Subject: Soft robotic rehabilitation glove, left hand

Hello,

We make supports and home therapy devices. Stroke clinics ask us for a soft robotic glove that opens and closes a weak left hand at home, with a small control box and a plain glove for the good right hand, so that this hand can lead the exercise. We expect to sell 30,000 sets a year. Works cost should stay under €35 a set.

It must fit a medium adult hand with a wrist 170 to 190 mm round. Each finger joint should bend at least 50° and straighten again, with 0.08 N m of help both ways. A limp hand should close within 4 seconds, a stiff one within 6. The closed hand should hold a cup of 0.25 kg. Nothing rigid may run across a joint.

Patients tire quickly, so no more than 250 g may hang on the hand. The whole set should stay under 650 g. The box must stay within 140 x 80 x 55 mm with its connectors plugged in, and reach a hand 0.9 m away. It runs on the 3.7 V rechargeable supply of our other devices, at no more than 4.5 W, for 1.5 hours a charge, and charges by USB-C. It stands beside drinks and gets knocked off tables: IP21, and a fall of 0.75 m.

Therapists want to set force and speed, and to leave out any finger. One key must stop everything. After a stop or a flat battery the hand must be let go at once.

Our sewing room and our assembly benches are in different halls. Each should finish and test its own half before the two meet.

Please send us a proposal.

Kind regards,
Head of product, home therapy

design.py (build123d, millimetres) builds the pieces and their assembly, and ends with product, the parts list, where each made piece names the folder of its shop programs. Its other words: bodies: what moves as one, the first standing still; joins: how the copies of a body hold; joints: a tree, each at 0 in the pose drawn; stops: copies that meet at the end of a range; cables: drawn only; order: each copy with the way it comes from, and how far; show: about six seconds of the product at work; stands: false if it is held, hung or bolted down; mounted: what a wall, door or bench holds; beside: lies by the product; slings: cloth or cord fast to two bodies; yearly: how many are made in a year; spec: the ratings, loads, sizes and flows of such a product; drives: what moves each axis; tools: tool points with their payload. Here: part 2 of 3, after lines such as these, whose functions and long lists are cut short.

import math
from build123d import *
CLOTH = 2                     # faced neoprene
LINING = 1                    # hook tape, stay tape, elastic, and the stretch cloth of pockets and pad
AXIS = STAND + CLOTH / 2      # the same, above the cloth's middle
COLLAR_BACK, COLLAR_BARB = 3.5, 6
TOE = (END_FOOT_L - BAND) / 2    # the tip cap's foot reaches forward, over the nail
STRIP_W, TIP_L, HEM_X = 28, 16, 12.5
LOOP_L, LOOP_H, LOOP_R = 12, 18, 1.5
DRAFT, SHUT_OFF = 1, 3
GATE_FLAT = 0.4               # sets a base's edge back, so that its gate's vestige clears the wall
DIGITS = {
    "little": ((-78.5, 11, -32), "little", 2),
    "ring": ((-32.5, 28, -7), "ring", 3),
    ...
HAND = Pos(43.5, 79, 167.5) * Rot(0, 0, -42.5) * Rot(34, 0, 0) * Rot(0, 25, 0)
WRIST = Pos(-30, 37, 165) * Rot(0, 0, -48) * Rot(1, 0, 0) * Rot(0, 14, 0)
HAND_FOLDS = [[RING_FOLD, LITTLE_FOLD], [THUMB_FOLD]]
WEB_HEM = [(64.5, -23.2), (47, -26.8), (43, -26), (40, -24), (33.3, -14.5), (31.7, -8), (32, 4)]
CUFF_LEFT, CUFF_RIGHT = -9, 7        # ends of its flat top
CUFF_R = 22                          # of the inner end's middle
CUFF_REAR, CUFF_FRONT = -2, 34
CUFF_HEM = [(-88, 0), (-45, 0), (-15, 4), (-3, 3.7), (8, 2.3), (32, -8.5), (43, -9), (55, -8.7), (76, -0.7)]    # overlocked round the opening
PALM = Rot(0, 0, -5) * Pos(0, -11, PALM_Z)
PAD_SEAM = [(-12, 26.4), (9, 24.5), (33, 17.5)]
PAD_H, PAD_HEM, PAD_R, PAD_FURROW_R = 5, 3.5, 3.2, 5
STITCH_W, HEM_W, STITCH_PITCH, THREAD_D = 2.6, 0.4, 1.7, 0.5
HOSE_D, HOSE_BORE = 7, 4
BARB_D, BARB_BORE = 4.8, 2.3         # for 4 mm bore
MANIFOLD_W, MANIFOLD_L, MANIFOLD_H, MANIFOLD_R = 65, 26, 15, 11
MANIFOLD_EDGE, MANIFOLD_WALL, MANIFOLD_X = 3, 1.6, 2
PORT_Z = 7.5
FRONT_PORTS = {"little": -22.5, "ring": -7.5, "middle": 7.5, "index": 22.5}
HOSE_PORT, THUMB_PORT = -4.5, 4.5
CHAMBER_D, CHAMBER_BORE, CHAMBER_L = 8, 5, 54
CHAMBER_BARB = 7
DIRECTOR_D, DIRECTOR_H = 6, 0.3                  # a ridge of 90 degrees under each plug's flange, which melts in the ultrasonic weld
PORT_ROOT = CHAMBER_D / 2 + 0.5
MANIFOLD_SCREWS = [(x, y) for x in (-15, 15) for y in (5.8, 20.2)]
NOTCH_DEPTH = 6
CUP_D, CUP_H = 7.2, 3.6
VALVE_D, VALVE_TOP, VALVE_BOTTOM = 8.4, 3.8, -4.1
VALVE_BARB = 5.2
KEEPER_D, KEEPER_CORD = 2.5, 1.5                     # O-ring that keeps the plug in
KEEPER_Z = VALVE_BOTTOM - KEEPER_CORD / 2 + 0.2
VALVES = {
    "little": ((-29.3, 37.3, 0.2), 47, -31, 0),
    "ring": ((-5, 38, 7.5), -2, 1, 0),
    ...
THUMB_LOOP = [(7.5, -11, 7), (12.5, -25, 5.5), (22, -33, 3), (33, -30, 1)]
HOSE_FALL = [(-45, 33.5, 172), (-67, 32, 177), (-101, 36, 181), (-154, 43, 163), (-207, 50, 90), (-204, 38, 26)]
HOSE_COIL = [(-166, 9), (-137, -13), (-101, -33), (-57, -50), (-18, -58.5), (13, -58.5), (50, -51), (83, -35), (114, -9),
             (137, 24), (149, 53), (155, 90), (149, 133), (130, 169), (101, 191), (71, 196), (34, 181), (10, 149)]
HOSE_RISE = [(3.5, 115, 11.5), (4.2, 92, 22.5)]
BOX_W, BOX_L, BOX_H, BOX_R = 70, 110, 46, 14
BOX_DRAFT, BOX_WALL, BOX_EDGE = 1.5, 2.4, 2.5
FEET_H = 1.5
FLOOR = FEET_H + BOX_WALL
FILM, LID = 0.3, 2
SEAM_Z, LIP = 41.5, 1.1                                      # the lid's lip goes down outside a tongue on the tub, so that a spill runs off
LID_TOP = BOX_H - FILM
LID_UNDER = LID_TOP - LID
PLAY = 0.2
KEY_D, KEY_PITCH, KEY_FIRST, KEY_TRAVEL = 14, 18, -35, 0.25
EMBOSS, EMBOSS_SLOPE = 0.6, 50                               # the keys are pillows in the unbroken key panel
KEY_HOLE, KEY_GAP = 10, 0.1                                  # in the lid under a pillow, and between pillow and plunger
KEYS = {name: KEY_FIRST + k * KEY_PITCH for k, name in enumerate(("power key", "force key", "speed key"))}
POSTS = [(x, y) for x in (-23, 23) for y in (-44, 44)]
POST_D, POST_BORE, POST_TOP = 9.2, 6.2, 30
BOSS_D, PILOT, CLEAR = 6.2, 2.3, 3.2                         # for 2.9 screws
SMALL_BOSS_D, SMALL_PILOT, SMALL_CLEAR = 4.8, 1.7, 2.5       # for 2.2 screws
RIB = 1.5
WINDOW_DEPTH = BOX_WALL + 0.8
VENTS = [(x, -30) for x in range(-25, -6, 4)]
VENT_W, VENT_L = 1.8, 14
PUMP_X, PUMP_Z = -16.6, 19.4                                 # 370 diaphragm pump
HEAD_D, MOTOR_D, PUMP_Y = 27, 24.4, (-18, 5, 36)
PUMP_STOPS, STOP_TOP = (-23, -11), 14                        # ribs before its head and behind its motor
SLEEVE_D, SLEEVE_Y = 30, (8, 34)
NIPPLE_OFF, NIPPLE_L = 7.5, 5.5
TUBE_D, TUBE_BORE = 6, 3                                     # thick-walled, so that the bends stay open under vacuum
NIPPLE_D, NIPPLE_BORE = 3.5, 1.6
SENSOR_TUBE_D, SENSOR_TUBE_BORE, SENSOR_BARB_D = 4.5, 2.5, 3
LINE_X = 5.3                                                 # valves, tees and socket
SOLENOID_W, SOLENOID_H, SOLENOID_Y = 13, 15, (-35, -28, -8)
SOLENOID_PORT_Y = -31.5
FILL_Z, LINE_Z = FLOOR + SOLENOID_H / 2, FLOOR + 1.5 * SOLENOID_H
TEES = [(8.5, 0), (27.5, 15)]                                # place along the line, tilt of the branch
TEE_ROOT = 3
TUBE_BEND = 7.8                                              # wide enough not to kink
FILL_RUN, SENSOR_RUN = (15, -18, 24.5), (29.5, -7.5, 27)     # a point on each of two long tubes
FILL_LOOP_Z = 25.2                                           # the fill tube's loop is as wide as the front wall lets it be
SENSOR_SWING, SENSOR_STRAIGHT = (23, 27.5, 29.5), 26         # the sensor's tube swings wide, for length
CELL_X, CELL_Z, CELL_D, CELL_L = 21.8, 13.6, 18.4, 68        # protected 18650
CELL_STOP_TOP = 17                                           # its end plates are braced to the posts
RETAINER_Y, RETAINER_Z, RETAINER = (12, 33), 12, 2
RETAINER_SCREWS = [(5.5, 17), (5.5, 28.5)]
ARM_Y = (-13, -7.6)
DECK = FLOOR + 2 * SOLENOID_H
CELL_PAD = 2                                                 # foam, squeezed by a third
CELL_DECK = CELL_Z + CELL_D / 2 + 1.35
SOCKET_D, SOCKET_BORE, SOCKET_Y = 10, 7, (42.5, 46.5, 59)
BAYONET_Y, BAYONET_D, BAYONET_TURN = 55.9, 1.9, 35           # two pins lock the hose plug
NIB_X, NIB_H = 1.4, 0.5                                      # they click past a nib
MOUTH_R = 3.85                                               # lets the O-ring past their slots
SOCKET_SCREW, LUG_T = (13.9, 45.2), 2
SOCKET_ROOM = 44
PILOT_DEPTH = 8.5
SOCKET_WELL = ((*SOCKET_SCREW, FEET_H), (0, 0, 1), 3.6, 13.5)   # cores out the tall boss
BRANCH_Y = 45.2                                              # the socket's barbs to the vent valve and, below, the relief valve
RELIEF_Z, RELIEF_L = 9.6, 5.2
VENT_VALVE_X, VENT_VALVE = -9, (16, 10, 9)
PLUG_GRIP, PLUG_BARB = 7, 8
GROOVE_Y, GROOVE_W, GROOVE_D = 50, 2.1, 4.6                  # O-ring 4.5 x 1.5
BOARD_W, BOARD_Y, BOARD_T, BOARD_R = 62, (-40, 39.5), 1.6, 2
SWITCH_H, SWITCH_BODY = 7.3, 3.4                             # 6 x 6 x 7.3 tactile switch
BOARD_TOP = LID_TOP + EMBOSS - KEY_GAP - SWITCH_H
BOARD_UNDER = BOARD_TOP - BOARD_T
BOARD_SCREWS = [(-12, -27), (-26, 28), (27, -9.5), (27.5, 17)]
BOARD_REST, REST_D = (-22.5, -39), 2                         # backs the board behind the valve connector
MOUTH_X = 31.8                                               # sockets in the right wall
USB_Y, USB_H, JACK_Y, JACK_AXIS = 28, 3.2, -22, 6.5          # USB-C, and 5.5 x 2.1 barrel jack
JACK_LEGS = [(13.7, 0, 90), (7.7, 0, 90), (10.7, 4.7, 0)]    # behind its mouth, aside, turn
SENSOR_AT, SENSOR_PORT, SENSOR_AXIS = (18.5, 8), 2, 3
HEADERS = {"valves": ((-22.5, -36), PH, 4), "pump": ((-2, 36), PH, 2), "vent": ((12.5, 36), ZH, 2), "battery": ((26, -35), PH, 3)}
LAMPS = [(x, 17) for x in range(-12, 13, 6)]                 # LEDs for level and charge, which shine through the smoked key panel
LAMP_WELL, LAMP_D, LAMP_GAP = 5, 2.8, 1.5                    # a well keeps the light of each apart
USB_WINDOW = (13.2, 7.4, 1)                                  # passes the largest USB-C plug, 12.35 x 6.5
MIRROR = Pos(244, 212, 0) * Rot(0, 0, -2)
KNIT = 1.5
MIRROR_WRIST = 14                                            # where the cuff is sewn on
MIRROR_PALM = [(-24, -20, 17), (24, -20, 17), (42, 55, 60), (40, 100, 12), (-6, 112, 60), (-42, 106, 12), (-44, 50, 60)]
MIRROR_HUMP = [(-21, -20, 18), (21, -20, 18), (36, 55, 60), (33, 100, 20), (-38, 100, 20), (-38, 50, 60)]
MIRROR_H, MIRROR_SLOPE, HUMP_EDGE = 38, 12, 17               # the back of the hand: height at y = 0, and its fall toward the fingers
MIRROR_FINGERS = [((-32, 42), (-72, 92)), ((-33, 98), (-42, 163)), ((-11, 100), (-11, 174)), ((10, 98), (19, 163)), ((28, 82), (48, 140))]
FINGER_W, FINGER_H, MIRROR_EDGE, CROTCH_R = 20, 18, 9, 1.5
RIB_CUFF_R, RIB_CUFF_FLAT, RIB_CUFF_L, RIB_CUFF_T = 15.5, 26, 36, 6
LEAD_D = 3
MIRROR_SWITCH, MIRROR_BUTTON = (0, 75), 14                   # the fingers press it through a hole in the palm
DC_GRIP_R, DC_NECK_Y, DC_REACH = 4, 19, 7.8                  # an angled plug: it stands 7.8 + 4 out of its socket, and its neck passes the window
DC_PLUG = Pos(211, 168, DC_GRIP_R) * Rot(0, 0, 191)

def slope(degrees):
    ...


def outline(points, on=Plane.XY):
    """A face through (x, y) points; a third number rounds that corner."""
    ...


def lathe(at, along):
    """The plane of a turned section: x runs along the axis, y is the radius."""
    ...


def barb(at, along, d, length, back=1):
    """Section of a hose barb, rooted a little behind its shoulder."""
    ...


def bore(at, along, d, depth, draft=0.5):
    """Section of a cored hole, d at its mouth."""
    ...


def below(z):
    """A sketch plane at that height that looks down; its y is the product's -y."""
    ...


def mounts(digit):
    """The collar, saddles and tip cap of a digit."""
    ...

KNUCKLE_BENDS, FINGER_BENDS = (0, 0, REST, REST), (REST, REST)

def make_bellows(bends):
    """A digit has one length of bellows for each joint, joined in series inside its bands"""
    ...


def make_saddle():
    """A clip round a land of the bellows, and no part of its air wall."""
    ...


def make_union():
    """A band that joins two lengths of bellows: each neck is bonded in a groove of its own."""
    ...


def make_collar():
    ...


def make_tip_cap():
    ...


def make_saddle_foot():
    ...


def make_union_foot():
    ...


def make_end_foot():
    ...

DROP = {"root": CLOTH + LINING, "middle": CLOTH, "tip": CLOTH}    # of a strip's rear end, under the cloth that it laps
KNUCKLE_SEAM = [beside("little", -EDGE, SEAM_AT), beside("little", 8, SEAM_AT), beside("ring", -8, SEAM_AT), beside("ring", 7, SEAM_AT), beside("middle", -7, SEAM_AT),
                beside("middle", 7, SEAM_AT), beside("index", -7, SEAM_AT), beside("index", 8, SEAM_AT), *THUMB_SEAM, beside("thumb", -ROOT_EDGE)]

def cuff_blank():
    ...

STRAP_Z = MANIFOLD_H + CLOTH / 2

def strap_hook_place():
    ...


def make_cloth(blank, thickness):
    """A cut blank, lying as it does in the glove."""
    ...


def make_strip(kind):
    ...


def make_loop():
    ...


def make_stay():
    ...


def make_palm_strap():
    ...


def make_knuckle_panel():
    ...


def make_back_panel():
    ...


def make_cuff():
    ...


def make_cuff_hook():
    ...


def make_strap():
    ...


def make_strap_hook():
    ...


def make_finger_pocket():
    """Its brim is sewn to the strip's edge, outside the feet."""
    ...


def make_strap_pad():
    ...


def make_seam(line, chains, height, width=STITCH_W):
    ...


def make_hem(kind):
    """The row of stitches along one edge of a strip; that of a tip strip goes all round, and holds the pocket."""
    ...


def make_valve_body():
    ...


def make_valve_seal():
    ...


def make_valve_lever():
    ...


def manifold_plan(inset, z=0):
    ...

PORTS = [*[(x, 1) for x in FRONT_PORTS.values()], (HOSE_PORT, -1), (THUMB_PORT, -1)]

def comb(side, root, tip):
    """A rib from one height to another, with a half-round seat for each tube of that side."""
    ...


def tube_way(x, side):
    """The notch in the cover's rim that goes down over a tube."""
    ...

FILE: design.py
def make_manifold_cover():
    roof = MANIFOLD_H - MANIFOLD_WALL
    with BuildPart() as cover:
        extrude(manifold_plan(0), MANIFOLD_H, taper=DRAFT)
        fillet(cover.edges().group_by(Axis.Z)[-1], MANIFOLD_EDGE)
        with BuildPart(mode=Mode.SUBTRACT) as room:
            extrude(manifold_plan(MANIFOLD_WALL), roof, taper=DRAFT)
            fillet(room.edges().group_by(Axis.Z)[-1], MANIFOLD_EDGE - MANIFOLD_WALL)
        for x, side in PORTS:
            extrude(tube_way(x, side), NOTCH_DEPTH, mode=Mode.SUBTRACT)
        for side in (1, -1):
            add(comb(side, roof + 0.5, PORT_Z + PLAY))
        for x, y in MANIFOLD_SCREWS:
            revolve(bore((x, y, roof + 0.5), (0, 0, -1), SMALL_BOSS_D + 0.2, roof + 0.5 - CUP_H), upright(x, y))
            revolve(bore((x, y, CUP_H), (0, 0, 1), SMALL_PILOT + 0.05, roof - CUP_H), upright(x, y), mode=Mode.SUBTRACT)
    return cover.part


def make_manifold_base():
    with BuildPart() as base:
        extrude(manifold_plan(MANIFOLD_WALL + PLAY), MANIFOLD_WALL)
        split(bisect_by=Plane.YZ.offset(MANIFOLD_W / 2 - MANIFOLD_WALL - PLAY - GATE_FLAT), keep=Keep.BOTTOM)
        for side in (1, -1):
            add(comb(side, MANIFOLD_WALL, PORT_Z - PLAY))
        with BuildSketch(Plane.XY.offset(MANIFOLD_WALL)):
            with Locations(*MANIFOLD_SCREWS):
                Circle(CUP_D / 2)
        extrude(amount=CUP_H - MANIFOLD_WALL, taper=DRAFT)
        with BuildSketch(below(PORT_Z)):                 # room for the cover's bosses
            with Locations(*[(x, -y) for x, y in MANIFOLD_SCREWS]):
                Circle(SMALL_BOSS_D / 2 + 2 * PLAY)
        extrude(amount=PORT_Z - CUP_H, taper=DRAFT, mode=Mode.SUBTRACT)
        with BuildSketch():
            with Locations(*MANIFOLD_SCREWS):
                Circle(2.4)
        extrude(amount=CUP_H - 1.4, taper=DRAFT, mode=Mode.SUBTRACT)
        with Locations(*[(x, y, CUP_H) for x, y in MANIFOLD_SCREWS]):
            Hole(SMALL_CLEAR / 2)
    return base.part


def port_bore(x, side):
    """Mouth, way, size and depth of the passage in a barb; the inlet is wider than the outlets."""
    return (x, side * (PORT_ROOT + CHAMBER_BARB), 0), (0, -side, 0), BARB_BORE + (0.2 if x == HOSE_PORT else 0), PORT_ROOT + CHAMBER_BARB - 1


def make_chamber():
    """One round chamber along x, with four barbs to the fingers and two to the rear."""
    with BuildPart() as chamber:
        Cylinder(CHAMBER_D / 2, CHAMBER_L, rotation=(0, 90, 0))
        for x, side in PORTS:
            revolve(barb((x, side * PORT_ROOT, 0), (0, side, 0), BARB_D, CHAMBER_BARB, 3), Axis((x, 0, 0), (0, 1, 0)))
        for side in (1, -1):
            revolve(bore((side * CHAMBER_L / 2, 0, 0), (-side, 0, 0), CHAMBER_BORE, CHAMBER_L / 2, 0.6), Axis.X, mode=Mode.SUBTRACT)
        for x, side in PORTS:
            revolve(bore(*port_bore(x, side)), Axis((x, 0, 0), (0, 1, 0)), mode=Mode.SUBTRACT)
    return chamber.part


def make_chamber_plug():
    r = CHAMBER_BORE / 2
    with BuildPart() as plug:
        revolve(outline([(1.2, 0), (1.2, CHAMBER_D / 2 - 0.5), (0, CHAMBER_D / 2 - 0.5), (0, r - 0.02), (-1.2, r - 0.04), (-1.5, r - 0.35), (-1.5, 0)], lathe((0, 0, 0), (0, 0, 1))), Axis.Z)
        ridge = [(0, DIRECTOR_D / 2 - DIRECTOR_H), (0, DIRECTOR_D / 2 + DIRECTOR_H), (-DIRECTOR_H, DIRECTOR_D / 2)]
        revolve(outline(ridge, lathe((0, 0, 0), (0, 0, 1))), Axis.Z)
    return plug.part


def valve_place(digit):
    at, heading, pitch, roll = VALVES[digit]
    return Pos(at) * Rot(0, 0, heading) * Rot(pitch, 0, 0) * Rot(0, roll, 0)


def nipple(frame, root, length):
    """A barb that points along the frame's y: where a tube's end lies on it, and its tip."""
    return (frame * Pos(0, root)).position, (frame * Pos(0, root + length)).position


def curve(points, start, end):
    return Edge.make_spline(points, [start.normalized(), end.normalized()], scale=False)


def tube_path(start, via, end):
    (a, b), (d, c) = start, end
    if not via and (b - a).get_angle(d - a) + (d - c).get_angle(d - a) < 0.01:
        return Wire([Edge.make_line(a, d)])
    return Wire([Edge.make_line(a, b), curve([b, *via, c], b - a, d - c), Edge.make_line(c, d)])


def make_tube(path, d, inside):
    with BuildPart() as tube:
        with BuildSketch(Plane(path @ 0, z_dir=path % 0)):
            Circle(d / 2)
            Circle(inside / 2, mode=Mode.SUBTRACT)
        sweep(path=path)
    return tube.part


BACKWARD = Rot(0, 0, 180)


def port(x, side):
    return nipple(Pos(MANIFOLD_X + x, MANIFOLD_L / 2, PORT_Z) * Rot(0, 0, 90 - 90 * side), PORT_ROOT, CHAMBER_BARB)


def valve_port(digit, side):
    return nipple(valve_place(digit) * Rot(0, 0, 90 - 90 * side), VALVE_D / 2 + 0.1, VALVE_BARB - 0.1)


def make_feed_tube(digit):
    """Manifold to hand valve."""
    start, via = (port(THUMB_PORT, -1), THUMB_LOOP) if digit == "thumb" else (port(FRONT_PORTS[digit], 1), [])
    return make_tube(tube_path(start, via, valve_port(digit, -1)), HOSE_D, HOSE_BORE)


def make_finger_tube(digit):
    """Hand valve to collar."""
    collar = nipple(WRIST.inverse() * mounts(digit)[0] * BACKWARD, COLLAR_BACK, COLLAR_BARB)
    return make_tube(tube_path(valve_port(digit, 1), [], collar), HOSE_D, HOSE_BORE)


def make_hose():
    a, b = [(WRIST * Pos(p)).position for p in port(HOSE_PORT, -1)]
    d, c = nipple(Pos(LINE_X, SOCKET_Y[2] + PLUG_GRIP, LINE_Z), 0.2, PLUG_BARB)
    coil = Edge.make_spline([(x, y, HOSE_D / 2) for x, y in HOSE_COIL])
    fall, rise = curve([b, *HOSE_FALL, coil @ 0], b - a, coil % 0), curve([coil @ 1, *HOSE_RISE, c], coil % 1, d - c)
    return make_tube(Wire([Edge.make_line(a, b), fall, coil, rise, Edge.make_line(c, d)]), HOSE_D, HOSE_BORE)


# ================================================================ pump box
def seam_plan(inset, on):
    """The box's outline at its seam, where it is widest, or so much further in."""
    with BuildSketch(on) as plan:
        RectangleRounded(BOX_W - 2 * inset, BOX_L - 2 * inset, BOX_R - inset)
    return plan.sketch


def box_plan(inset, z):
    """The tub's outline at that height, on a plane that looks down."""
    return seam_plan(inset + (SEAM_Z - z) * slope(BOX_DRAFT), below(z))


def upright(x, y):
    return Axis((x, y, 0), (0, 0, 1))


def side_windows():
    """For the USB-C plug and the mirror glove's plug."""
    with BuildSketch(Plane.YZ.offset(BOX_W / 2)) as windows:
        with Locations((USB_Y, BOARD_UNDER - USB_H / 2)):
            RectangleRounded(*USB_WINDOW)
        with Locations((JACK_Y, BOARD_UNDER - JACK_AXIS)):
            Circle(5)
    return windows.sketch


def socket_window():
    with BuildSketch(Plane.XZ.offset(-BOX_L / 2)) as window:
        with Locations((LINE_X, LINE_Z)):
            Circle(SOCKET_D / 2 + PLAY)
    return window.sketch


def make_tub():
    front, _, rear = SOLENOID_Y
    cell_end, post = CELL_L / 2 + 0.5, POSTS[-1][1] - POST_BORE / 2 - 1
    stops = [(PUMP_Y[0] - 9, PUMP_Y[0] - PLAY), (PUMP_Y[2] + PLAY, BRANCH_Y - VENT_VALVE[1] / 2 - PLAY)]
    ribs = [*[(PUMP_X, y, 20, RIB, 8.5) for y in (SLEEVE_Y[0] + 5, SLEEVE_Y[1] - 4)],
            *[(CELL_X, y, 12, RIB, 7.5) for y in (-22, 31)],
            *[(LINE_X + side * (SOLENOID_W + RIB + PLAY) / 2, -14, RIB, 8, 8) for side in (1, -1)],
            *[(LINE_X, y, 8, RIB, 7.5) for y in (front - (RIB + PLAY) / 2, rear + (RIB + PLAY) / 2)]]
    buffers = [*[(x, (y0 + y1) / 2, RIB, y1 - y0, STOP_TOP) for x in PUMP_STOPS for y0, y1 in stops],
               *[(CELL_X, side * (cell_end + RIB / 2), 8, RIB, CELL_STOP_TOP) for side in (1, -1)],
               *[(POSTS[-1][0], side * (cell_end + 0.5 + post) / 2, RIB, post - cell_end - 0.5, CELL_STOP_TOP) for side in (1, -1)]]
    bosses = [*[(x, y, RETAINER_Z) for x, y in RETAINER_SCREWS], (*SOCKET_SCREW, LINE_Z - LUG_T / 2)]
    shoulder, tongue = SEAM_Z - PLAY, LID_UNDER - PLAY
    with BuildPart() as tub:
        extrude(box_plan(0, shoulder), shoulder - FEET_H, taper=BOX_DRAFT)
        fillet(tub.edges().group_by(Axis.Z)[0], BOX_EDGE)
        extrude(seam_plan(LIP + PLAY / 2, Plane.XY.offset(shoulder)), tongue - shoulder, taper=BOX_DRAFT)
        with BuildPart(mode=Mode.SUBTRACT) as room:
            extrude(box_plan(BOX_WALL, tongue), tongue - FLOOR, taper=BOX_DRAFT)
            fillet(room.edges().group_by(Axis.Z)[0], 0.8)
        for x, y, width, length, top in ribs:            # cradles of pump and cell, bay of the valves
            with BuildSketch(Plane.XY.offset(FLOOR)):
                with Locations((x, y)):
                    Rectangle(width, length)
            extrude(amount=top - FLOOR, taper=DRAFT)
        with BuildSketch(Plane.XZ):
            with Locations((PUMP_X, PUMP_Z)):
                Circle(SLEEVE_D / 2)
            with Locations((CELL_X, CELL_Z)):
                Circle(CELL_D / 2)
        extrude(amount=CELL_L / 2, both=True, mode=Mode.SUBTRACT)
        for x, y, width, length, top in buffers:         # end stops of pump and cell
            with BuildSketch(Plane.XY.offset(FLOOR)):
                with Locations((x, y)):
                    Rectangle(width, length)
            extrude(amount=top - FLOOR, taper=DRAFT / 2)
        with BuildSketch(Plane.XY.offset(FLOOR)):        # ties the socket's boss to the post beside it
            with Locations(((SOCKET_SCREW[0] + POSTS[-1][0]) / 2, SOCKET_SCREW[1] - 0.4)):
                Rectangle(POSTS[-1][0] - SOCKET_SCREW[0], 4)
        extrude(amount=LINE_Z - LUG_T - FLOOR, taper=DRAFT / 2)
        for x, y, top in bosses:
            revolve(bore((x, y, FLOOR), (0, 0, 1), BOSS_D + 0.3, top - FLOOR), upright(x, y))
            revolve(bore((x, y, top), (0, 0, -1), PILOT + 0.05, PILOT_DEPTH), upright(x, y), mode=Mode.SUBTRACT)
        revolve(bore(*SOCKET_WELL), upright(*SOCKET_SCREW), mode=Mode.SUBTRACT)
        for x, y in POSTS:
            revolve(bore((x, y, FLOOR), (0, 0, 1), POST_D + 0.5, POST_TOP - FLOOR), upright(x, y))
            revolve(bore((x, y, FEET_H), (0, 0, 1), POST_BORE + 0.5, POST_TOP - LID - FEET_H), upright(x, y), mode=Mode.SUBTRACT)
        with Locations(*[(x, y, POST_TOP) for x, y in POSTS]):
            Hole(CLEAR / 2, LID)
        with BuildSketch(Plane.XY.offset(FEET_H)):
            with Locations(*VENTS):
                SlotOverall(VENT_L, VENT_W, rotation=90)
        extrude(amount=BOX_WALL, mode=Mode.SUBTRACT)
        extrude(side_windows(), -WINDOW_DEPTH, mode=Mode.SUBTRACT)
        extrude(socket_window(), WINDOW_DEPTH, mode=Mode.SUBTRACT)
    return tub.part


def make_lid():
    with BuildPart() as lid:
        extrude(seam_plan(0, Plane.XY.offset(SEAM_Z)), BOX_H - SEAM_Z, taper=BOX_DRAFT)
        fillet(lid.edges().group_by(Axis.Z)[-1], 0.8)
        extrude(seam_plan(LIP, Plane.XY.offset(SEAM_Z)), LID_UNDER - SEAM_Z, taper=BOX_DRAFT, mode=Mode.SUBTRACT)
        extrude(seam_plan(BOX_WALL, below(BOX_H)), FILM, mode=Mode.SUBTRACT)
        for (x, y), d, pilot, end in [*[(p, BOSS_D, PILOT, POST_TOP) for p in POSTS], *[(p, SMALL_BOSS_D, SMALL_PILOT, BOARD_TOP) for p in BOARD_SCREWS]]:
            revolve(bore((x, y, LID_UNDER), (0, 0, -1), d + 0.2, LID_UNDER - end), upright(x, y))
            revolve(bore((x, y, end), (0, 0, 1), pilot + 0.05, LID_UNDER + 0.6 - end), upright(x, y), mode=Mode.SUBTRACT)
        revolve(bore((*BOARD_REST, LID_UNDER), (0, 0, -1), REST_D, LID_UNDER - BOARD_TOP), upright(*BOARD_REST))
        with Locations(*[(0, y, LID_TOP) for y in KEYS.values()]):
            Hole(KEY_HOLE / 2)
        for x, y in LAMPS:
            revolve(bore((x, y, LID_UNDER), (0, 0, -1), LAMP_WELL, LID_UNDER - BOARD_TOP - LAMP_GAP), upright(x, y))
            revolve(bore((x, y, BOARD_TOP), (0, 0, 1), LAMP_D, LID_TOP - BOARD_TOP, DRAFT), upright(x, y), mode=Mode.SUBTRACT)
    return lid.part


def embossed(inset, z):
    """The key panel's outline up to that height, or so much further in, with the three pillows on it."""
    r = KEY_D / 2 - inset * slope(EMBOSS_SLOPE / 2)
    pillow = [(z, 0), (z, r), (z + EMBOSS, r - EMBOSS / slope(EMBOSS_SLOPE), 1 - inset), (z + EMBOSS, 0)]
    with BuildPart() as panel:
        extrude(seam_plan(BOX_WALL + PLAY + inset, below(z)), LID)
        for y in KEYS.values():
            revolve(outline(pillow, lathe((0, y, 0), (0, 0, 1))), upright(0, y))
    return panel.part


def make_film():
    """One closed sheet, stuck down all round each key."""
    with BuildPart() as film:
        add(embossed(0, FILM))
        add(embossed(FILM, 0), mode=Mode.SUBTRACT)
        split(bisect_by=Plane.XY)
    return film.part


def retainer_sides():
    """Underside and upper side of the retainer's section: a wing over the pump, a foot, a wing over the cell."""
    pump, cell, t = PUMP_X + SLEEVE_D / 2, CELL_X - CELL_D / 2 - PLAY, RETAINER
    left, right = pump + (DECK - RETAINER_Z) * slope(SHUT_OFF), cell - (CELL_DECK - RETAINER_Z) * slope(SHUT_OFF)
    under = [(PUMP_X - 6, DECK), (pump, DECK, 13), (left, RETAINER_Z, 1.5), (right, RETAINER_Z, 1.5), (cell, CELL_DECK, 8), (CELL_X + 5, CELL_DECK)]
    upper = [(PUMP_X - 6, DECK + t), (pump + t, DECK + t, 13 + t), (left + t, RETAINER_Z + t, 0.5), (right - t, RETAINER_Z + t, 0.5),
             (cell - t, CELL_DECK + t, 8 + t), (CELL_X + 5, CELL_DECK + t)]
    return under, upper


def make_retainer():
    under, upper = retainer_sides()
    y0, y1 = RETAINER_Y
    lean, (reach, back) = (DECK + RETAINER - RETAINER_Z) * slope(SHUT_OFF), ARM_Y
    with BuildPart() as retainer:
        extrude(outline([*under, *reversed(upper)], Plane.XZ.offset(-y0)), y1 - y0, dir=(0, 1, 0))
        ends = [(y0, RETAINER_Z), (y1, RETAINER_Z), (y1 - lean, DECK + RETAINER), (y0 + lean, DECK + RETAINER)]
        extrude(outline(ends, Plane.YZ), BOX_W / 2, both=True, mode=Mode.INTERSECT)
        arm = [(PUMP_X - 6, y0 + 2), (PUMP_X - 6, reach, 4), (LINE_X + 4, reach, 2), (LINE_X + 4, back, 2), (PUMP_X + 1.5, back, 4), (PUMP_X + 1.5, y0 + 2)]
        extrude(outline(arm, Plane.XY.offset(DECK)), RETAINER, dir=(0, 0, 1))    # holds the two valves down
        with Locations(*[(x, y, RETAINER_Z + RETAINER) for x, y in RETAINER_SCREWS]):
            Hole(CLEAR / 2, RETAINER)
    return retainer.part


def cell_pad_blank():
    return [(-3, -9), (3, -9), (3, 9), (-3, 9)], []


def make_cell_pad():
    return make_cloth(cell_pad_blank(), CELL_PAD)


def make_sleeve():
    with BuildPart() as sleeve:
        with BuildSketch():
            Circle(SLEEVE_D / 2)
            Circle(MOTOR_D / 2 - 0.2, mode=Mode.SUBTRACT)
        extrude(amount=SLEEVE_Y[1] - SLEEVE_Y[0])
    return sleeve.part


def socket_seat():
    """Section of the socket's bore."""
    _, floor, mouth = SOCKET_Y
    r, slots = SOCKET_BORE / 2, BAYONET_Y - BAYONET_D
    return outline([(SOCKET_ROOM, 0), (SOCKET_ROOM, 2.1), (floor, 2.2), (floor, r - 0.03), (slots - 1.2, r + 0.03), (slots, MOUTH_R),
                    (mouth - 0.6, MOUTH_R + 0.04), (mouth, MOUTH_R + 0.3), (mouth, 0)], lathe((0, 0, 0), (0, 1, 0)))


BRANCH_AT, BRANCHES = Vector(0, BRANCH_Y, 0), (Vector(-1, 0, 0), Vector(0, 0, -1))


def branch_bore(out):
    """Mouth, way, size and depth of the passage in one of the socket's side barbs."""
    tip = SOCKET_D / 2 + NIPPLE_L
    return BRANCH_AT + out * tip, -out, NIPPLE_BORE, tip - 1.5


def make_socket():
    """Hose socket along y; x = 0 and z = 0 are its axis."""
    back, floor, mouth = SOCKET_Y
    r, flange = SOCKET_D / 2, BOX_L / 2 - BOX_WALL - (SEAM_Z - LINE_Z + SOCKET_D / 2) * slope(BOX_DRAFT)
    screw = (SOCKET_SCREW[0] - LINE_X, SOCKET_SCREW[1])
    with BuildPart() as socket:
        section = [(back, 0), (back + 0.4, r), (flange - 1.6, r), (flange - 1.5, r + 1.5), (flange - 0.1, r + 1.5), (flange, r), (mouth, r), (mouth, 0)]
        revolve(outline(section, lathe((0, 0, 0), (0, 1, 0))), Axis.Y)
        split(bisect_by=Plane.YZ.offset(r + 0.2), keep=Keep.BOTTOM)    # the flange clears the screw's boss on its way in
        half, turn = BAYONET_D / 2 + PLAY, math.radians(BAYONET_TURN)
        end = r * math.sin(turn) + BAYONET_D / 2 * math.cos(turn) + 0.05
        slot = [(-half, mouth), (-half, BAYONET_Y - half, 1), (end, BAYONET_Y - half, 0.4), (end, BAYONET_Y + half, 0.4), (NIB_X + 0.8, BAYONET_Y + half),
                (NIB_X, BAYONET_Y + half - NIB_H - 0.1, 0.3), (half, BAYONET_Y + half), (half, mouth)]
        for flip, up in ((0, 1), (180, -1)):
            extrude(Rot(0, flip, 0) * outline(slot), r, dir=(0, 0, up), mode=Mode.SUBTRACT)
        revolve(barb((0, back, 0), (0, -1, 0), NIPPLE_D, NIPPLE_L), Axis.Y)
        side, down = BRANCHES
        revolve(barb(BRANCH_AT + side * r, side, NIPPLE_D, NIPPLE_L), Axis(BRANCH_AT, side))
        revolve(bore(BRANCH_AT, down, NIPPLE_D + 0.5, r + NIPPLE_L, 1), Axis(BRANCH_AT, down))    # a plain taper: the floor keeps the relief valve on
        with BuildSketch():
            with Locations((screw[0] - 1.5, screw[1])):
                SlotCenterToCenter(3, 5.6)
            with Locations(screw):
                Circle(CLEAR / 2, mode=Mode.SUBTRACT)
        extrude(amount=LUG_T / 2, both=True)
        revolve(socket_seat(), Axis.Y, mode=Mode.SUBTRACT)
        revolve(bore((0, SOCKET_ROOM, 0), (0, -1, 0), NIPPLE_BORE + 0.1, SOCKET_ROOM - back + NIPPLE_L), Axis.Y, mode=Mode.SUBTRACT)
        for out in BRANCHES:
            revolve(bore(*branch_bore(out)), Axis(BRANCH_AT, out), mode=Mode.SUBTRACT)
    return socket.part


def make_hose_plug():
    _, floor, mouth = SOCKET_Y
    r, tip, back = SOCKET_BORE / 2 - 0.1, floor + 0.5, mouth + PLUG_GRIP
    g0, g1 = GROOVE_Y - GROOVE_W / 2, GROOVE_Y + GROOVE_W / 2
    section = [(tip, 0), (tip, r - 0.5), (tip + 0.5, r), (g0 - 0.05, r), (g0, GROOVE_D / 2), (g1, GROOVE_D / 2), (g1 + 0.05, r),
               (BAYONET_Y - BAYONET_D, r), (BAYONET_Y - BAYONET_D + 0.6, MOUTH_R - 0.1), (mouth + 0.1, MOUTH_R - 0.1), (mouth + 0.15, SOCKET_D / 2),
               (mouth + 1.5, SOCKET_D / 2), (mouth + 1.7, r), (back - 1.7, r), (back - 1.5, SOCKET_D / 2 - 0.5), (back - 0.1, SOCKET_D / 2 - 0.5), (back, BARB_D / 2), (back, 0)]
    with BuildPart() as plug:
        revolve(outline(section, lathe((0, 0, 0), (0, 1, 0))), Axis.Y)
        revolve(barb((0, back, 0), (0, 1, 0), BARB_D, PLUG_BARB), Axis.Y)
        with Locations((0, BAYONET_Y)):
            Cylinder(BAYONET_D / 2, SOCKET_D - 0.4)
        revolve(bore((0, back + PLUG_BARB, 0), (0, -1, 0), BARB_BORE + 0.1, back + PLUG_BARB - tip), Axis.Y, mode=Mode.SUBTRACT)
    return plug.part


def on_board(x, y):
    """The board lies with its parts downward, so that its x is the box's -x."""
    return -x, y


def board_holes():
    return [on_board(*p) for p in BOARD_SCREWS]


def make_board():
    with BuildPart() as board:
        with BuildSketch():
            with Locations((0, sum(BOARD_Y) / 2)):
                RectangleRounded(BOARD_W, BOARD_Y[1] - BOARD_Y[0], BOARD_R)
            with Locations(*board_holes()):
                Circle(SMALL_CLEAR / 2, mode=Mode.SUBTRACT)
            for x, y, turn in JACK_LEGS:
                with Locations(on_board(MOUTH_X - x, JACK_Y - y)):
                    SlotOverall(3, 1, rotation=turn, mode=Mode.SUBTRACT)
        extrude(amount=BOARD_T)
    return board.part


# ---------------------------------------------------------------- bought parts
def make_pump():
    """Along y; the upper nipple draws, the lower one blows."""
    front, middle, rear = PUMP_Y
    head, motor = HEAD_D / 2, MOTOR_D / 2
    section = [(front, 0), (front, head, 1), (front + 4, head), (front + 4.3, head - 0.3), (front + 4.6, head), (front + 10, head), (front + 10.3, head - 0.3), (front + 10.6, head),
               (middle, head, 0.5), (middle, motor), (rear, motor, 1), (rear, 3.2), (rear + 1.8, 3.2, 0.5), (rear + 1.8, 0)]
    with BuildPart() as pump:
        revolve(outline(section, lathe((0, 0, 0), (0, 1, 0))), Axis.Y)
        for z in (NIPPLE_OFF, -NIPPLE_OFF):
            revolve(barb((0, front, z), (0, -1, 0), NIPPLE_D, NIPPLE_L), Axis((0, 0, z), (0, 1, 0)))
            revolve(bore((0, front - NIPPLE_L, z), (0, 1, 0), NIPPLE_BORE, NIPPLE_L + 2, 0), Axis((0, 0, z), (0, 1, 0)), mode=Mode.SUBTRACT)
        with Locations((8, rear + 1.2), (-8, rear + 1.2)):
            Box(0.6, 2.6, 2)
    return pump.part


def make_solenoid():
    """3/2 valve: the side port is the common one, open to the rear at rest and to the front when powered."""
    front, middle, rear = SOLENOID_Y
    side = (-4, SOLENOID_PORT_Y, 0)
    with BuildPart() as valve:
        with Locations((0, (middle + rear) / 2)):
            Box(SOLENOID_W, rear - middle, SOLENOID_H)
            Box(SOLENOID_W, rear - middle - 2.4, SOLENOID_H - 2.4, mode=Mode.SUBTRACT)
            Cylinder(6, rear - middle - 2.4, rotation=(90, 0, 0))
        with Locations((0, (front + middle) / 2)):
            Box(8, middle - front, SOLENOID_H - 2)
        for at, way in (((0, front, 0), (0, -1, 0)), ((0, rear, 0), (0, 1, 0)), (side, (-1, 0, 0))):
            revolve(barb(at, way, NIPPLE_D, NIPPLE_L), Axis(at, way))
            revolve(bore(Vector(at) + Vector(way) * NIPPLE_L, -Vector(way), NIPPLE_BORE, NIPPLE_L + 1, 0), Axis(at, way), mode=Mode.SUBTRACT)
    return valve.part


def make_tee(branch=NIPPLE_D):
    with BuildPart() as tee:
        Cylinder(2.2, 2 * TEE_ROOT, rotation=(90, 0, 0))
        for way, d in ((Vector(0, 1, 0), NIPPLE_D), (Vector(0, -1, 0), NIPPLE_D), (Vector(1, 0, 0), branch)):
            revolve(barb(way * TEE_ROOT, way, d, NIPPLE_L, 2), Axis((0, 0, 0), way))
        Cylinder(NIPPLE_BORE / 2, 2 * (TEE_ROOT + NIPPLE_L), rotation=(90, 0, 0), mode=Mode.SUBTRACT)
        revolve(bore((0, 0, 0), (1, 0, 0), NIPPLE_BORE - 0.1, TEE_ROOT + NIPPLE_L, 0), Axis.X, mode=Mode.SUBTRACT)
    return tee.part


def make_relief_valve():
    with BuildPart() as valve:
        revolve(outline([(0, 0), (0, 4.2, 0.5), (-RELIEF_L, 4.2, 1), (-RELIEF_L, 0)], lathe((0, 0, 0), (0, 0, 1))), Axis.Z)
        revolve(barb((0, 0, 0), (0, 0, 1), NIPPLE_D, NIPPLE_L), Axis.Z)
        revolve(bore((0, 0, NIPPLE_L), (0, 0, -1), NIPPLE_BORE, NIPPLE_L + 2, 0), Axis.Z, mode=Mode.SUBTRACT)
    return valve.part


VENT_PORT = Vector(LINE_X - SOCKET_D / 2 - NIPPLE_L - TUBE_BEND - VENT_VALVE_X, 0, VENT_VALVE[2])

def make_vent_valve():
    """2/2 valve: its barb is open to the room until it is powered."""
    with BuildPart() as valve:
        Box(*VENT_VALVE, align=(Align.CENTER, Align.CENTER, Align.MIN))
        fillet(valve.edges().filter_by(Axis.X), 0.8)
        revolve(barb(VENT_PORT, (0, 0, 1), NIPPLE_D, NIPPLE_L), upright(VENT_PORT.X, 0))
        revolve(bore(VENT_PORT + (0, 0, NIPPLE_L), (0, 0, -1), NIPPLE_BORE, NIPPLE_L + 1, 0), upright(VENT_PORT.X, 0), mode=Mode.SUBTRACT)
    return valve.part


def make_cell():
    with BuildPart() as cell:
        Cylinder(CELL_D / 2, CELL_L, rotation=(90, 0, 0))
        fillet(cell.edges().filter_by(GeomType.CIRCLE), 0.8)
    return cell.part


def make_sensor():
    """It hangs under the board, at z = 0; its two ports point along y."""
    with BuildPart() as sensor:
        Box(12, 12, 5.5, align=(Align.CENTER, Align.CENTER, Align.MAX))
        with GridLocations(1, 2.54, 1, 4):
            Box(17.5, 0.6, 0.3, align=(Align.CENTER, Align.CENTER, Align.MAX))
        for x in (SENSOR_PORT, -SENSOR_PORT):
            at = (x, 6, -SENSOR_AXIS)
            revolve(outline([(0, 0), (0, 1.2), (3.5, 1.2), (3.5, 1.6), (6.5, 1.2), (6.5, 0)], lathe(at, (0, 1, 0))), Axis(at, (0, 1, 0)))
            revolve(bore((x, 12.5, -SENSOR_AXIS), (0, -1, 0), 1, 8, 0), Axis(at, (0, 1, 0)), mode=Mode.SUBTRACT)
    return sensor.part


def make_usb():
    with BuildPart() as usb:
        with BuildSketch(Plane.YZ):
            SlotOverall(8.94, USB_H)
        extrude(amount=-6.8)
        with BuildSketch(Plane.YZ):
            SlotOverall(8.34, 2.56)
            Rectangle(6.7, 0.7, mode=Mode.SUBTRACT)
        extrude(amount=-5.5, mode=Mode.SUBTRACT)
    return usb.part


def make_jack():
    with BuildPart() as jack:
        with Locations((0, 0, JACK_AXIS)):
            Box(3.5, 9, 11, align=(Align.MAX, Align.CENTER, Align.MAX))
            Box(14.4, 9, JACK_AXIS, align=(Align.MAX, Align.CENTER, Align.MAX))
        with BuildSketch(Plane.YZ):
            Circle(4)
        extrude(amount=-14.4)
        with BuildSketch(Plane.YZ):
            Circle(3.15)
            Circle(1, mode=Mode.SUBTRACT)
        extrude(amount=-10, mode=Mode.SUBTRACT)
    return jack.part


def make_header(name):
    """JST header with its plug in it, hanging under z = 0."""
    _, (pitch, depth, height, mated), ways = HEADERS[name]
    with BuildPart() as header:
        Box(pitch * (ways + 1), depth, height, align=(Align.CENTER, Align.CENTER, Align.MAX))
        Box(pitch * (ways + 0.6), 0.8 * depth, mated, align=(Align.CENTER, Align.CENTER, Align.MAX))
    return header.part


def make_switch():
    with BuildPart() as switch:
        Box(6, 6, SWITCH_BODY, align=(Align.CENTER, Align.CENTER, Align.MIN))
        with Locations((0, 0, SWITCH_BODY)):
            Hole(1.8, 2)
    return switch.part


def make_plunger():
    with BuildPart() as plunger:
        with Locations((0, 0, SWITCH_H)):
            Cylinder(1.75, SWITCH_H - SWITCH_BODY + 2 - KEY_TRAVEL, align=(Align.CENTER, Align.CENTER, Align.MAX))
    return plunger.part


def make_screw(d, length, head, height):
    section = [(height, 0), (height, head / 3), (0.58 * height, head / 2), (0, head / 2), (0, d / 2), (0.8 * d - length, d / 2), (-length, d / 10), (-length, 0)]
    with BuildPart() as screw:
        revolve(outline(section, lathe((0, 0, 0), (0, 0, 1))), Axis.Z)
        with Locations((0, 0, height)):
            for turn in (0, 90):
                Box(head / 2, d / 5, height, rotation=(0, 0, turn), mode=Mode.SUBTRACT)
    return screw.part


def make_foot():
    with BuildPart() as foot:
        Cone(4.2, 5, FEET_H, align=(Align.CENTER, Align.CENTER, Align.MAX))
    return foot.part


def make_o_ring(inside, cord):
    with BuildPart() as ring:
        Torus((inside + cord) / 2, cord / 2)
    return ring.part


def tee_place(k):
    return Pos(LINE_X, TEES[k][0], LINE_Z) * Rot(0, -TEES[k][1], 0)


def elbow(start, end):
    """From a barb that points along -y to one that points along -x."""
    (a, _), (d, tip) = start, end
    b, c = Vector(a.X, d.Y + TUBE_BEND, a.Z), Vector(a.X + TUBE_BEND, d.Y, a.Z)
    return Wire([Edge.make_line(a, b), Edge.make_tangent_arc(b, b - a, c), curve([c, tip], d - tip, d - tip), Edge.make_line(tip, d)])


def inner_tubes():
    """The paths of the tubes in the box; the sensor's is long enough to stand the lid upright at the right wall."""
    def at(frame, heading, root=0):
        return nipple(frame * Rot(0, 0, heading), root + 0.2, NIPPLE_L - 0.2)

    front, _, rear = SOLENOID_Y
    pump = [at(Pos(PUMP_X, PUMP_Y[0], PUMP_Z + z), 180) for z in (-NIPPLE_OFF, NIPPLE_OFF)]
    common = [at(Pos(LINE_X - 4, SOLENOID_PORT_Y, z), 90) for z in (FILL_Z, LINE_Z)]
    tees = [{heading: at(tee_place(k), heading, TEE_ROOT) for heading in (0, 180, -90)} for k in (0, 1)]
    sensor = nipple(Pos(SENSOR_AT[0] - SENSOR_PORT, SENSOR_AT[1], BOARD_UNDER - SENSOR_AXIS) * BACKWARD, 9, 3.5)
    fill, ahead, branch = at(Pos(LINE_X, front, FILL_Z), 180), Vector(0, 1, 0), tees[0][-90]
    rise, turn = Vector(FILL_RUN[0], fill[1].Y, FILL_LOOP_Z), branch[1] + Vector(TUBE_BEND, -TUBE_BEND)
    tap, loop = tees[1][-90], Vector(SENSOR_RUN)
    run, home = Vector(loop.X, loop.Y + SENSOR_STRAIGHT, SENSOR_SWING[2]), Vector(sensor[1].X, loop.Y, sensor[1].Z)
    branch_at, up, down = Pos(LINE_X, BRANCH_Y, LINE_Z), Rot(90, 0, 0), Rot(-90, 0, 0)
    side, vent = at(branch_at, 90, SOCKET_D / 2), at(Pos(VENT_VALVE_X, BRANCH_Y, FLOOR) * Pos(VENT_PORT) * up, 0)
    knee = side[1] - Vector(TUBE_BEND, 0, TUBE_BEND)
    return {
        "Pump outlet tube": elbow(pump[0], common[0]),
        "Pump inlet tube": elbow(pump[1], common[1]),
        "Fill tube": Wire([Edge.make_line(*fill), Edge.make_tangent_arc(fill[1], -ahead, rise), curve([rise, FILL_RUN], ahead, ahead), curve([FILL_RUN, turn], ahead, ahead),
                           Edge.make_tangent_arc(turn, ahead, branch[1]), Edge.make_line(branch[1], branch[0])]),
        "Draw tube": tube_path(at(Pos(LINE_X, rear, LINE_Z), 0), [], tees[0][180]),
        "Link tube": tube_path(tees[0][0], [], tees[1][180]),
        "Socket tube": tube_path(tees[1][0], [], at(Pos(LINE_X, SOCKET_Y[0], LINE_Z), 180)),
        "Relief tube": tube_path(at(branch_at * down, 0, SOCKET_D / 2), [], at(Pos(LINE_X, BRANCH_Y, RELIEF_Z) * up, 0)),
        "Vent tube": Wire([Edge.make_line(*side), Edge.make_tangent_arc(side[1], side[1] - side[0], knee), Edge.make_line(knee, vent[0])]),
        "Sensor tube": Wire([Edge.make_line(*tap), curve([tap[1], SENSOR_SWING, run], tap[1] - tap[0], -ahead), curve([run, loop], -ahead, -ahead),
                             Edge.make_tangent_arc(loop, -ahead, home), Edge.make_line(home, sensor[0])]),
    }


def make_inner_tube(name):
    return make_tube(inner_tubes()[name], *((SENSOR_TUBE_D, SENSOR_TUBE_BORE) if name == "Sensor tube" else (TUBE_D, TUBE_BORE)))


# ================================================================ mirror glove
def mirror_hand(inset, past=0):
    """The back of the mirror glove as it lies on z = 0, open toward -y."""
    with BuildPart() as hump:
        with BuildSketch(Plane.XY.offset(-MIRROR_H)):
            add(outline(MIRROR_HUMP))
            if inset:
                offset(amount=-inset)
        extrude(amount=3 * MIRROR_H)
        split(bisect_by=Plane(Pos(0, 0, MIRROR_H) * Rot(-MIRROR_SLOPE, 0, 0)).offset(-inset), keep=Keep.BOTTOM)
        fillet(hump.faces().sort_by(Axis.Z)[-1].edges(), HUMP_EDGE - inset)
        split(bisect_by=Plane.XY.offset(KNIT))
    with BuildPart() as hand:
        with BuildSketch(Plane.XY.offset(-past)):
            add(outline(MIRROR_PALM))
            for root, tip in MIRROR_FINGERS:
                SlotCenterPoint((Vector(root) + Vector(tip)) / 2, tip, FINGER_W)
            offset(amount=CROTCH_R)
            offset(amount=-CROTCH_R - inset)
        extrude(amount=FINGER_H - inset + past)
        fillet(hand.faces().sort_by(Axis.Z)[-1].edges(), MIRROR_EDGE - inset)
        add(hump.part)
        split(bisect_by=Plane.XZ.offset(past - MIRROR_WRIST), keep=Keep.BOTTOM)
    return hand.part


def make_mirror_back():
    with BuildPart() as back:
        add(mirror_hand(0))
        add(mirror_hand(KNIT, 1), mode=Mode.SUBTRACT)
    return back.part


def make_mirror_palm():
    with BuildPart() as palm:
        extrude(mirror_hand(0).faces().filter_by(Axis.Z).sort_by(Axis.Z)[0], KNIT, dir=(0, 0, 1))
        with Locations((*MIRROR_SWITCH, KNIT)):
            Hole(MIRROR_BUTTON / 2 + 0.5)
    return palm.part


def mirror_cuff_blank():
    half = RIB_CUFF_FLAT + math.pi * RIB_CUFF_R - 0.3
    folds = [[(side * (RIB_CUFF_FLAT + math.pi * RIB_CUFF_R) / 2, 0, 90 - 90 * side, 180, RIB_CUFF_R)] for side in (1, -1)]
    return [(-half, -RIB_CUFF_L), (half, -RIB_CUFF_L), (half, 0), (-half, 0)], folds


def make_mirror_cuff():
    return make_cloth(mirror_cuff_blank(), RIB_CUFF_T)


def make_mirror_switch():
    with BuildPart() as switch:
        Cylinder(11, 5, align=(Align.CENTER, Align.CENTER, Align.MIN))
        fillet(switch.edges().group_by(Axis.Z)[-1], 1.5)
        Cylinder(MIRROR_BUTTON / 2, KNIT, align=(Align.CENTER, Align.CENTER, Align.MAX))
        fillet(switch.edges().group_by(Axis.Z)[0], 1)
    return switch.part


def make_dc_plug():
    """Moulded grip with a ribbed strain relief, along y, and a neck to its side."""
    relief = [p for k in range(4) for p in ((2.6 * k, 2.3 + 0.25 * k), (2.6 * k + 1.6, 2.4 + 0.25 * k), (2.6 * k + 1.6, 1.9), (2.6 * k + 2.6, 1.9))]
    with BuildPart() as plug:
        revolve(outline([(0, 0), *relief, (10.4, 3.4), (14, DC_GRIP_R), (24, DC_GRIP_R, 0.8), (24, 0)], lathe((0, 0, 0), (0, 1, 0))), Axis.Y)
        neck_r = DC_GRIP_R - 0.3
        revolve(outline([(0, 0), (0, neck_r), (DC_REACH, neck_r), (DC_REACH, 0)], lathe((0, DC_NECK_Y, 0), (1, 0, 0))), Axis((0, DC_NECK_Y, 0), (1, 0, 0)))
    return plug.part


def make_dc_barrel():
    with BuildPart() as barrel:
        revolve(outline([(0, 1.05), (0, 2.75), (9.5, 2.75, 0.4), (9.5, 1.05)], lathe((DC_REACH, DC_NECK_Y, 0), (1, 0, 0))), Axis((0, DC_NECK_Y, 0), (1, 0, 0)))
    return barrel.part


# ================================================================ places of the actuators' pieces
UNDER = Pos(0, 0, -AXIS)
BENEATH = UNDER * Pos(0, 0, -CLOTH / 2)
places, copy_of = {}, {}


def place(piece, key, at):
    places.setdefault(piece, []).append(at)
    copy_of[key] = f"{piece}-{len(places[piece])}"


for digit, (_, _, count) in DIGITS.items():
    frames = mounts(digit)
    for k, frame in enumerate(frames):
        mount = "Collar" if k == 0 else "Tip cap" if frame is frames[-1] else "Union" if k > 2 and k % 2 == 0 else "Saddle"
        place(mount, (digit, "mount", k), frame)
        place(f"{mount} foot" if mount in ("Saddle", "Union") else "End foot", (digit, "foot", k), frame * Pos(0, TOE if mount == "Tip cap" else 0))
    for j in range(1, count + 1):
        root, kind = frames[2 * j], "root" if j == 1 else "middle" if j < count else "tip"
        lap = root * UNDER * Pos(0, 0, -DROP[kind])
        place("Finger bellows" if j > 1 else "Knuckle bellows", (digit, "bellows", j), root if j > 1 else frames[0])
        place(f"{kind.capitalize()} strip", (digit, "strip", j), lap)
        for side in (0,) if kind == "tip" else (1, -1):
            place(f"{kind.capitalize()} hem", (digit, "hem", j, side), lap * Pos(side * HEM_X, 0))
        if kind == "middle":
            place("Finger loop", (digit, "loop"), lap * Pos(0, 0, (LINING - CLOTH) / 2 - LOOP_H) * Rot(0, 180, 0))
    place("Stay tape", (digit, "stay"), frames[2] * BENEATH * Pos(0, 0, -LINING / 2))
    place("Finger pocket", (digit, "pocket"), frames[-1] * BENEATH)
    place("Valve body", (digit, "valve"), WRIST * valve_place(digit))
    place("Valve seal", (digit, "seal"), WRIST * valve_place(digit))
    place("Valve lever", (digit, "lever"), WRIST * valve_place(digit))
    place("Valve O-ring", (digit, "keeper"), WRIST * valve_place(digit) * Pos(0, 0, KEEPER_Z))

MANIFOLD = WRIST * Pos(MANIFOLD_X, 0)
CHAMBER = MANIFOLD * Pos(0, MANIFOLD_L / 2, PORT_Z)
FLIP = Rot(180, 0, 0)
ALONG_Y = Rot(-90, 0, 0)
ON_LINE = Pos(LINE_X, 0, LINE_Z)

if __name__ == "__main__":
    knuckle_bellows, finger_bellows = make_bellows(KNUCKLE_BENDS), make_bellows(FINGER_BENDS)
    collar, saddle, union, tip_cap = make_collar(), make_saddle(), make_union(), make_tip_cap()
    end_foot, saddle_foot, union_foot = make_end_foot(), make_saddle_foot(), make_union_foot()
    root_strip, middle_strip, tip_strip = make_strip("root"), make_strip("middle"), make_strip("tip")
    root_hem, middle_hem, tip_hem = make_hem("root"), make_hem("middle"), make_hem("tip")
    stay, finger_loop, finger_pocket = make_stay(), make_loop(), make_finger_pocket()
    valve_body, valve_seal, valve_lever, keeper = make_valve_body(), make_valve_seal(), make_valve_lever(), make_o_ring(KEEPER_D, KEEPER_CORD)
    chamber_plug = make_chamber_plug()
    screw, small_screw, foot = make_screw(2.9, 9.5, 5.5, 2.4), make_screw(2.2, 6.5, 4.2, 1.8), make_foot()
    switch, plunger, solenoid = make_switch(), make_plunger(), make_solenoid()
    assembly = Compound(children=[
        WRIST * Pos(0, 0, -CLOTH / 2) * make_cuff(),  # Cuff-1
        WRIST * Pos((CUFF_LEFT + CUFF_RIGHT) / 2, (CUFF_REAR + CUFF_FRONT) / 2, -2 * CUFF_R - CLOTH - LINING / 2) * make_cuff_hook(),  # Cuff hook tape-1
        HAND * make_back_panel(),  # Back panel-1
        HAND * make_knuckle_panel(),  # Knuckle panel-1
        HAND * make_seam(KNUCKLE_SEAM, HAND_FOLDS, CLOTH / 2 - THREAD_D / 2),  # Knuckle seam-1
        HAND * make_seam(WEB_HEM, HAND_FOLDS, CLOTH / 2 - THREAD_D / 2, HEM_W),  # Web hem-1
        WRIST * Pos(0, 0, -CLOTH / 2) * make_seam(CUFF_HEM, cuff_blank()[1], CLOTH / 2 - THREAD_D / 2),  # Cuff binding-1
        WRIST * Pos(0, 0, STRAP_Z) * make_strap(),  # Strap-1
        WRIST * Pos(0, 0, STRAP_Z + CLOTH / 2) * make_strap_pad(),  # Strap pad-1
        WRIST * Pos(0, 0, STRAP_Z) * make_seam(PAD_SEAM, [], CLOTH / 2 + PAD_HEM),  # Strap seam-1
        WRIST * strap_hook_place() * make_strap_hook(),  # Strap hook tape-1
        HAND * PALM * make_palm_strap(),  # Palm strap-1
        *[at * stay for at in places["Stay tape"]],  # Stay tape
        *[at * root_strip for at in places["Root strip"]],  # Root strip
        *[at * middle_strip for at in places["Middle strip"]],  # Middle strip
        *[at * tip_strip for at in places["Tip strip"]],  # Tip strip
        *[at * root_hem for at in places["Root hem"]],  # Root hem
        *[at * middle_hem for at in places["Middle hem"]],  # Middle hem
        *[at * tip_hem for at in places["Tip hem"]],  # Tip hem
        *[at * finger_loop for at in places["Finger loop"]],  # Finger loop
        *[at * finger_pocket for at in places["Finger pocket"]],  # Finger pocket
        *[at * end_foot for at in places["End foot"]],  # End foot
        *[at * saddle_foot for at in places["Saddle foot"]],  # Saddle foot
        *[at * union_foot for at in places["Union foot"]],  # Union foot
        *[at * collar for at in places["Collar"]],  # Collar
        *[at * saddle for at in places["Saddle"]],  # Saddle
        *[at * union for at in places["Union"]],  # Union
        *[at * tip_cap for at in places["Tip cap"]],  # Tip cap
        *[at * knuckle_bellows for at in places["Knuckle bellows"]],  # Knuckle bellows
        *[at * finger_bellows for at in places["Finger bellows"]],  # Finger bellows
        MANIFOLD * make_manifold_base(),  # Manifold base-1
        MANIFOLD * make_manifold_cover(),  # Manifold cover-1
        CHAMBER * make_chamber(),  # Air chamber-1
        *[CHAMBER * Rot(0, 90 * side, 0) * Pos(0, 0, CHAMBER_L / 2) * chamber_plug for side in (1, -1)],  # Chamber plug
        *[at * valve_body for at in places["Valve body"]],  # Valve body
        *[at * valve_seal for at in places["Valve seal"]],  # Valve seal
        *[at * valve_lever for at in places["Valve lever"]],  # Valve lever
        *[at * keeper for at in places["Valve O-ring"]],  # Valve O-ring
        WRIST * make_feed_tube("little"),  # Little feed tube-1
        WRIST * make_feed_tube("ring"),  # Ring feed tube-1
        WRIST * make_feed_tube("middle"),  # Middle feed tube-1
        WRIST * make_feed_tube("index"),  # Index feed tube-1
        WRIST * make_feed_tube("thumb"),  # Thumb feed tube-1
        WRIST * make_finger_tube("little"),  # Little tube-1
        WRIST * make_finger_tube("ring"),  # Ring tube-1
        WRIST * make_finger_tube("middle"),  # Middle tube-1
        WRIST * make_finger_tube("index"),  # Index tube-1
        WRIST * make_finger_tube("thumb"),  # Thumb tube-1
        Pos() * make_hose(),  # Air hose-1
        ON_LINE * Rot(0, BAYONET_TURN, 0) * make_hose_plug(),  # Hose plug-1
        Pos(LINE_X, GROOVE_Y, LINE_Z) * ALONG_Y * make_o_ring(4.5, 1.5),  # O-ring-1
        ON_LINE * make_socket(),  # Hose socket-1
        Pos() * make_tub(),  # Tub-1
        Pos() * make_lid(),  # Lid-1
        Pos(0, 0, LID_TOP) * make_film(),  # Key panel-1
        *[Pos(x, y, FEET_H) * foot for x, y in POSTS],  # Foot
        Pos(PUMP_X, 0, PUMP_Z) * make_pump(),  # Pump-1
        Pos(PUMP_X, SLEEVE_Y[0], PUMP_Z) * ALONG_Y * make_sleeve(),  # Pump sleeve-1
        *[Pos(LINE_X, 0, z) * solenoid for z in (FILL_Z, LINE_Z)],  # Solenoid valve
        Pos(CELL_X, 0, CELL_Z) * make_cell(),  # Battery-1
        Pos(CELL_X + 1.7, sum(RETAINER_Y) / 2, CELL_DECK - CELL_PAD / 2) * make_cell_pad(),  # Battery pad-1
        Pos() * make_retainer(),  # Retainer-1
        tee_place(0) * make_tee(),  # Tee-1
        tee_place(1) * make_tee(SENSOR_BARB_D),  # Reducing tee-1
        Pos(LINE_X, BRANCH_Y, RELIEF_Z) * make_relief_valve(),  # Relief valve-1
        Pos(VENT_VALVE_X, BRANCH_Y, FLOOR) * make_vent_valve(),  # Vent valve-1
        Pos() * make_inner_tube("Pump outlet tube"),  # Pump outlet tube-1
        Pos() * make_inner_tube("Pump inlet tube"),  # Pump inlet tube-1
        Pos() * make_inner_tube("Fill tube"),  # Fill tube-1
        Pos() * make_inner_tube("Draw tube"),  # Draw tube-1
        Pos() * make_inner_tube("Link tube"),  # Link tube-1
        Pos() * make_inner_tube("Socket tube"),  # Socket tube-1
        Pos() * make_inner_tube("Relief tube"),  # Relief tube-1
        Pos() * make_inner_tube("Vent tube"),  # Vent tube-1
        Pos() * make_inner_tube("Sensor tube"),  # Sensor tube-1
        Pos(0, 0, BOARD_TOP) * Rot(0, 180, 0) * make_board(),  # Control board-1
        *[Pos(0, y, BOARD_TOP) * switch for y in KEYS.values()],  # Key switch
        *[Pos(0, y, BOARD_TOP) * plunger for y in KEYS.values()],  # Switch plunger
        Pos(*SENSOR_AT, BOARD_UNDER) * BACKWARD * make_sensor(),  # Pressure sensor-1
        Pos(MOUTH_X, USB_Y, BOARD_UNDER - USB_H / 2) * make_usb(),  # Charge socket-1
        Pos(MOUTH_X, JACK_Y, BOARD_UNDER - JACK_AXIS) * make_jack(),  # Mirror jack-1
        Pos(*HEADERS["valves"][0], BOARD_UNDER) * make_header("valves"),  # Valve connector-1
        Pos(*HEADERS["pump"][0], BOARD_UNDER) * make_header("pump"),  # Pump connector-1
        Pos(*HEADERS["vent"][0], BOARD_UNDER) * make_header("vent"),  # Vent connector-1
        Pos(*HEADERS["battery"][0], BOARD_UNDER) * make_header("battery"),  # Battery connector-1
        *[Pos(x, y, POST_TOP - LID) * FLIP * screw for x, y in POSTS],  # Case screw
        *[Pos(x, y, RETAINER_Z + RETAINER) * screw for x, y in RETAINER_SCREWS],  # Retainer screw
        Pos(*SOCKET_SCREW, LINE_Z + LUG_T / 2) * screw,  # Socket screw-1
        *[Pos(x, y, BOARD_UNDER) * FLIP * small_screw for x, y in BOARD_SCREWS],  # Board screw
        *[MANIFOLD * Pos(x, y, CUP_H - 1.4) * FLIP * small_screw for x, y in MANIFOLD_SCREWS],  # Manifold screw
        MIRROR * make_mirror_palm(),  # Mirror glove palm-1
        MIRROR * Pos(0, 0, KNIT) * make_mirror_back(),  # Mirror glove back-1
        MIRROR * Pos(0, MIRROR_WRIST, LEAD_D + 2 * RIB_CUFF_R + RIB_CUFF_T / 2) * make_mirror_cuff(),  # Mirror glove cuff-1
        MIRROR * Pos(*MIRROR_SWITCH, KNIT) * make_mirror_switch(),  # Mirror switch-1
        DC_PLUG * make_dc_plug(),  # Mirror plug-1
        DC_PLUG * make_dc_barrel(),  # Mirror plug barrel-1
    ])


# ================================================================ product
def xyz(point):
    return [round(v, 3) for v in point]


def way(frame, x, y, z):
    return xyz((frame * Pos(x, y, z)).position - frame.position)


def copies(piece, count):
    return [f"{piece}-{k + 1}" for k in range(count)]


def put(names, direction=None, travel=20):
    step = {"put": [names] if isinstance(names, str) else names}
    return {**step, "from": list(direction), "travel": travel} if direction else step


def made(folder, material, finish):
    return {"folder": folder, "material": material, "finish": finish}


def bought(name, material, finish, grams=None):
    return {"bought": name, "material": material, "finish": finish, **({"grams": grams} if grams else {})}


ORANGE_CLOTH, BLACK_CLOTH = "#ff9a4d fabric", "#161616 fabric"
NEOPRENE = "rubber CR"        # sponge, faced with jersey; a strip stretches by 2.2 N a mm from foot to foot, as the back of a closing finger needs
SOFT_PVC = "PVC"
BLACK, ORANGE, WHITE, GREY = "#121212 plastic", "#f7941e plastic", "white plastic", "#34393c plastic"
UP, DOWN = (0, 0, 1), (0, 0, -1)
GLOVE_TUBES = [f"{digit.capitalize()} {kind}" for digit in DIGITS for kind in ("feed tube", "tube")]
BOX_TUBES = {
    "Pump outlet tube": ("Pump-1", "Solenoid valve-1"), "Pump inlet tube": ("Pump-1", "Solenoid valve-2"),
    "Fill tube": ("Solenoid valve-1", "Tee-1"), "Draw tube": ("Solenoid valve-2", "Tee-1"), "Link tube": ("Tee-1", "Reducing tee-1"),
    "Socket tube": ("Reducing tee-1", "Hose socket-1"), "Relief tube": ("Hose socket-1", "Relief valve-1"),
    "Vent tube": ("Hose socket-1", "Vent valve-1"), "Sensor tube": ("Reducing tee-1", "Pressure sensor-1"),
}
SOLDERED = [*copies("Key switch", 3), "Pressure sensor-1", "Charge socket-1", "Mirror jack-1", *[f"{name} connector-1" for name in ("Valve", "Pump", "Vent", "Battery")]]

pieces = {
    "Cuff": made("cuff", "fabric", BLACK_CLOTH),
    "Cuff hook tape": made("cuff_hook", "fabric", BLACK_CLOTH),
    "Back panel": made("back_panel", "fabric", BLACK_CLOTH),
    "Knuckle panel": made("knuckle_panel", NEOPRENE, ORANGE_CLOTH),
    "Knuckle seam": bought("polyester sewing thread, zigzag stitch", "fabric", BLACK_CLOTH),
    "Web hem": bought("polyester sewing thread, stretch stitch", "fabric", "#d9782a fabric"),
    "Cuff binding": bought("polyester sewing thread, zigzag stitch", "fabric", BLACK_CLOTH),
    "Strap": made("strap", "fabric", ORANGE_CLOTH),
    "Strap pad": made("strap_pad", "fabric", ORANGE_CLOTH),
    "Strap seam": bought("polyester sewing thread, zigzag stitch", "fabric", "#d9782a fabric"),
    "Strap hook tape": made("strap_hook", "fabric", BLACK_CLOTH),
    "Palm strap": made("palm_strap", "fabric", ORANGE_CLOTH),
    "Stay tape": made("stay_tape", "fabric", ORANGE_CLOTH),
    "Root strip": made("root_strip", NEOPRENE, ORANGE_CLOTH),
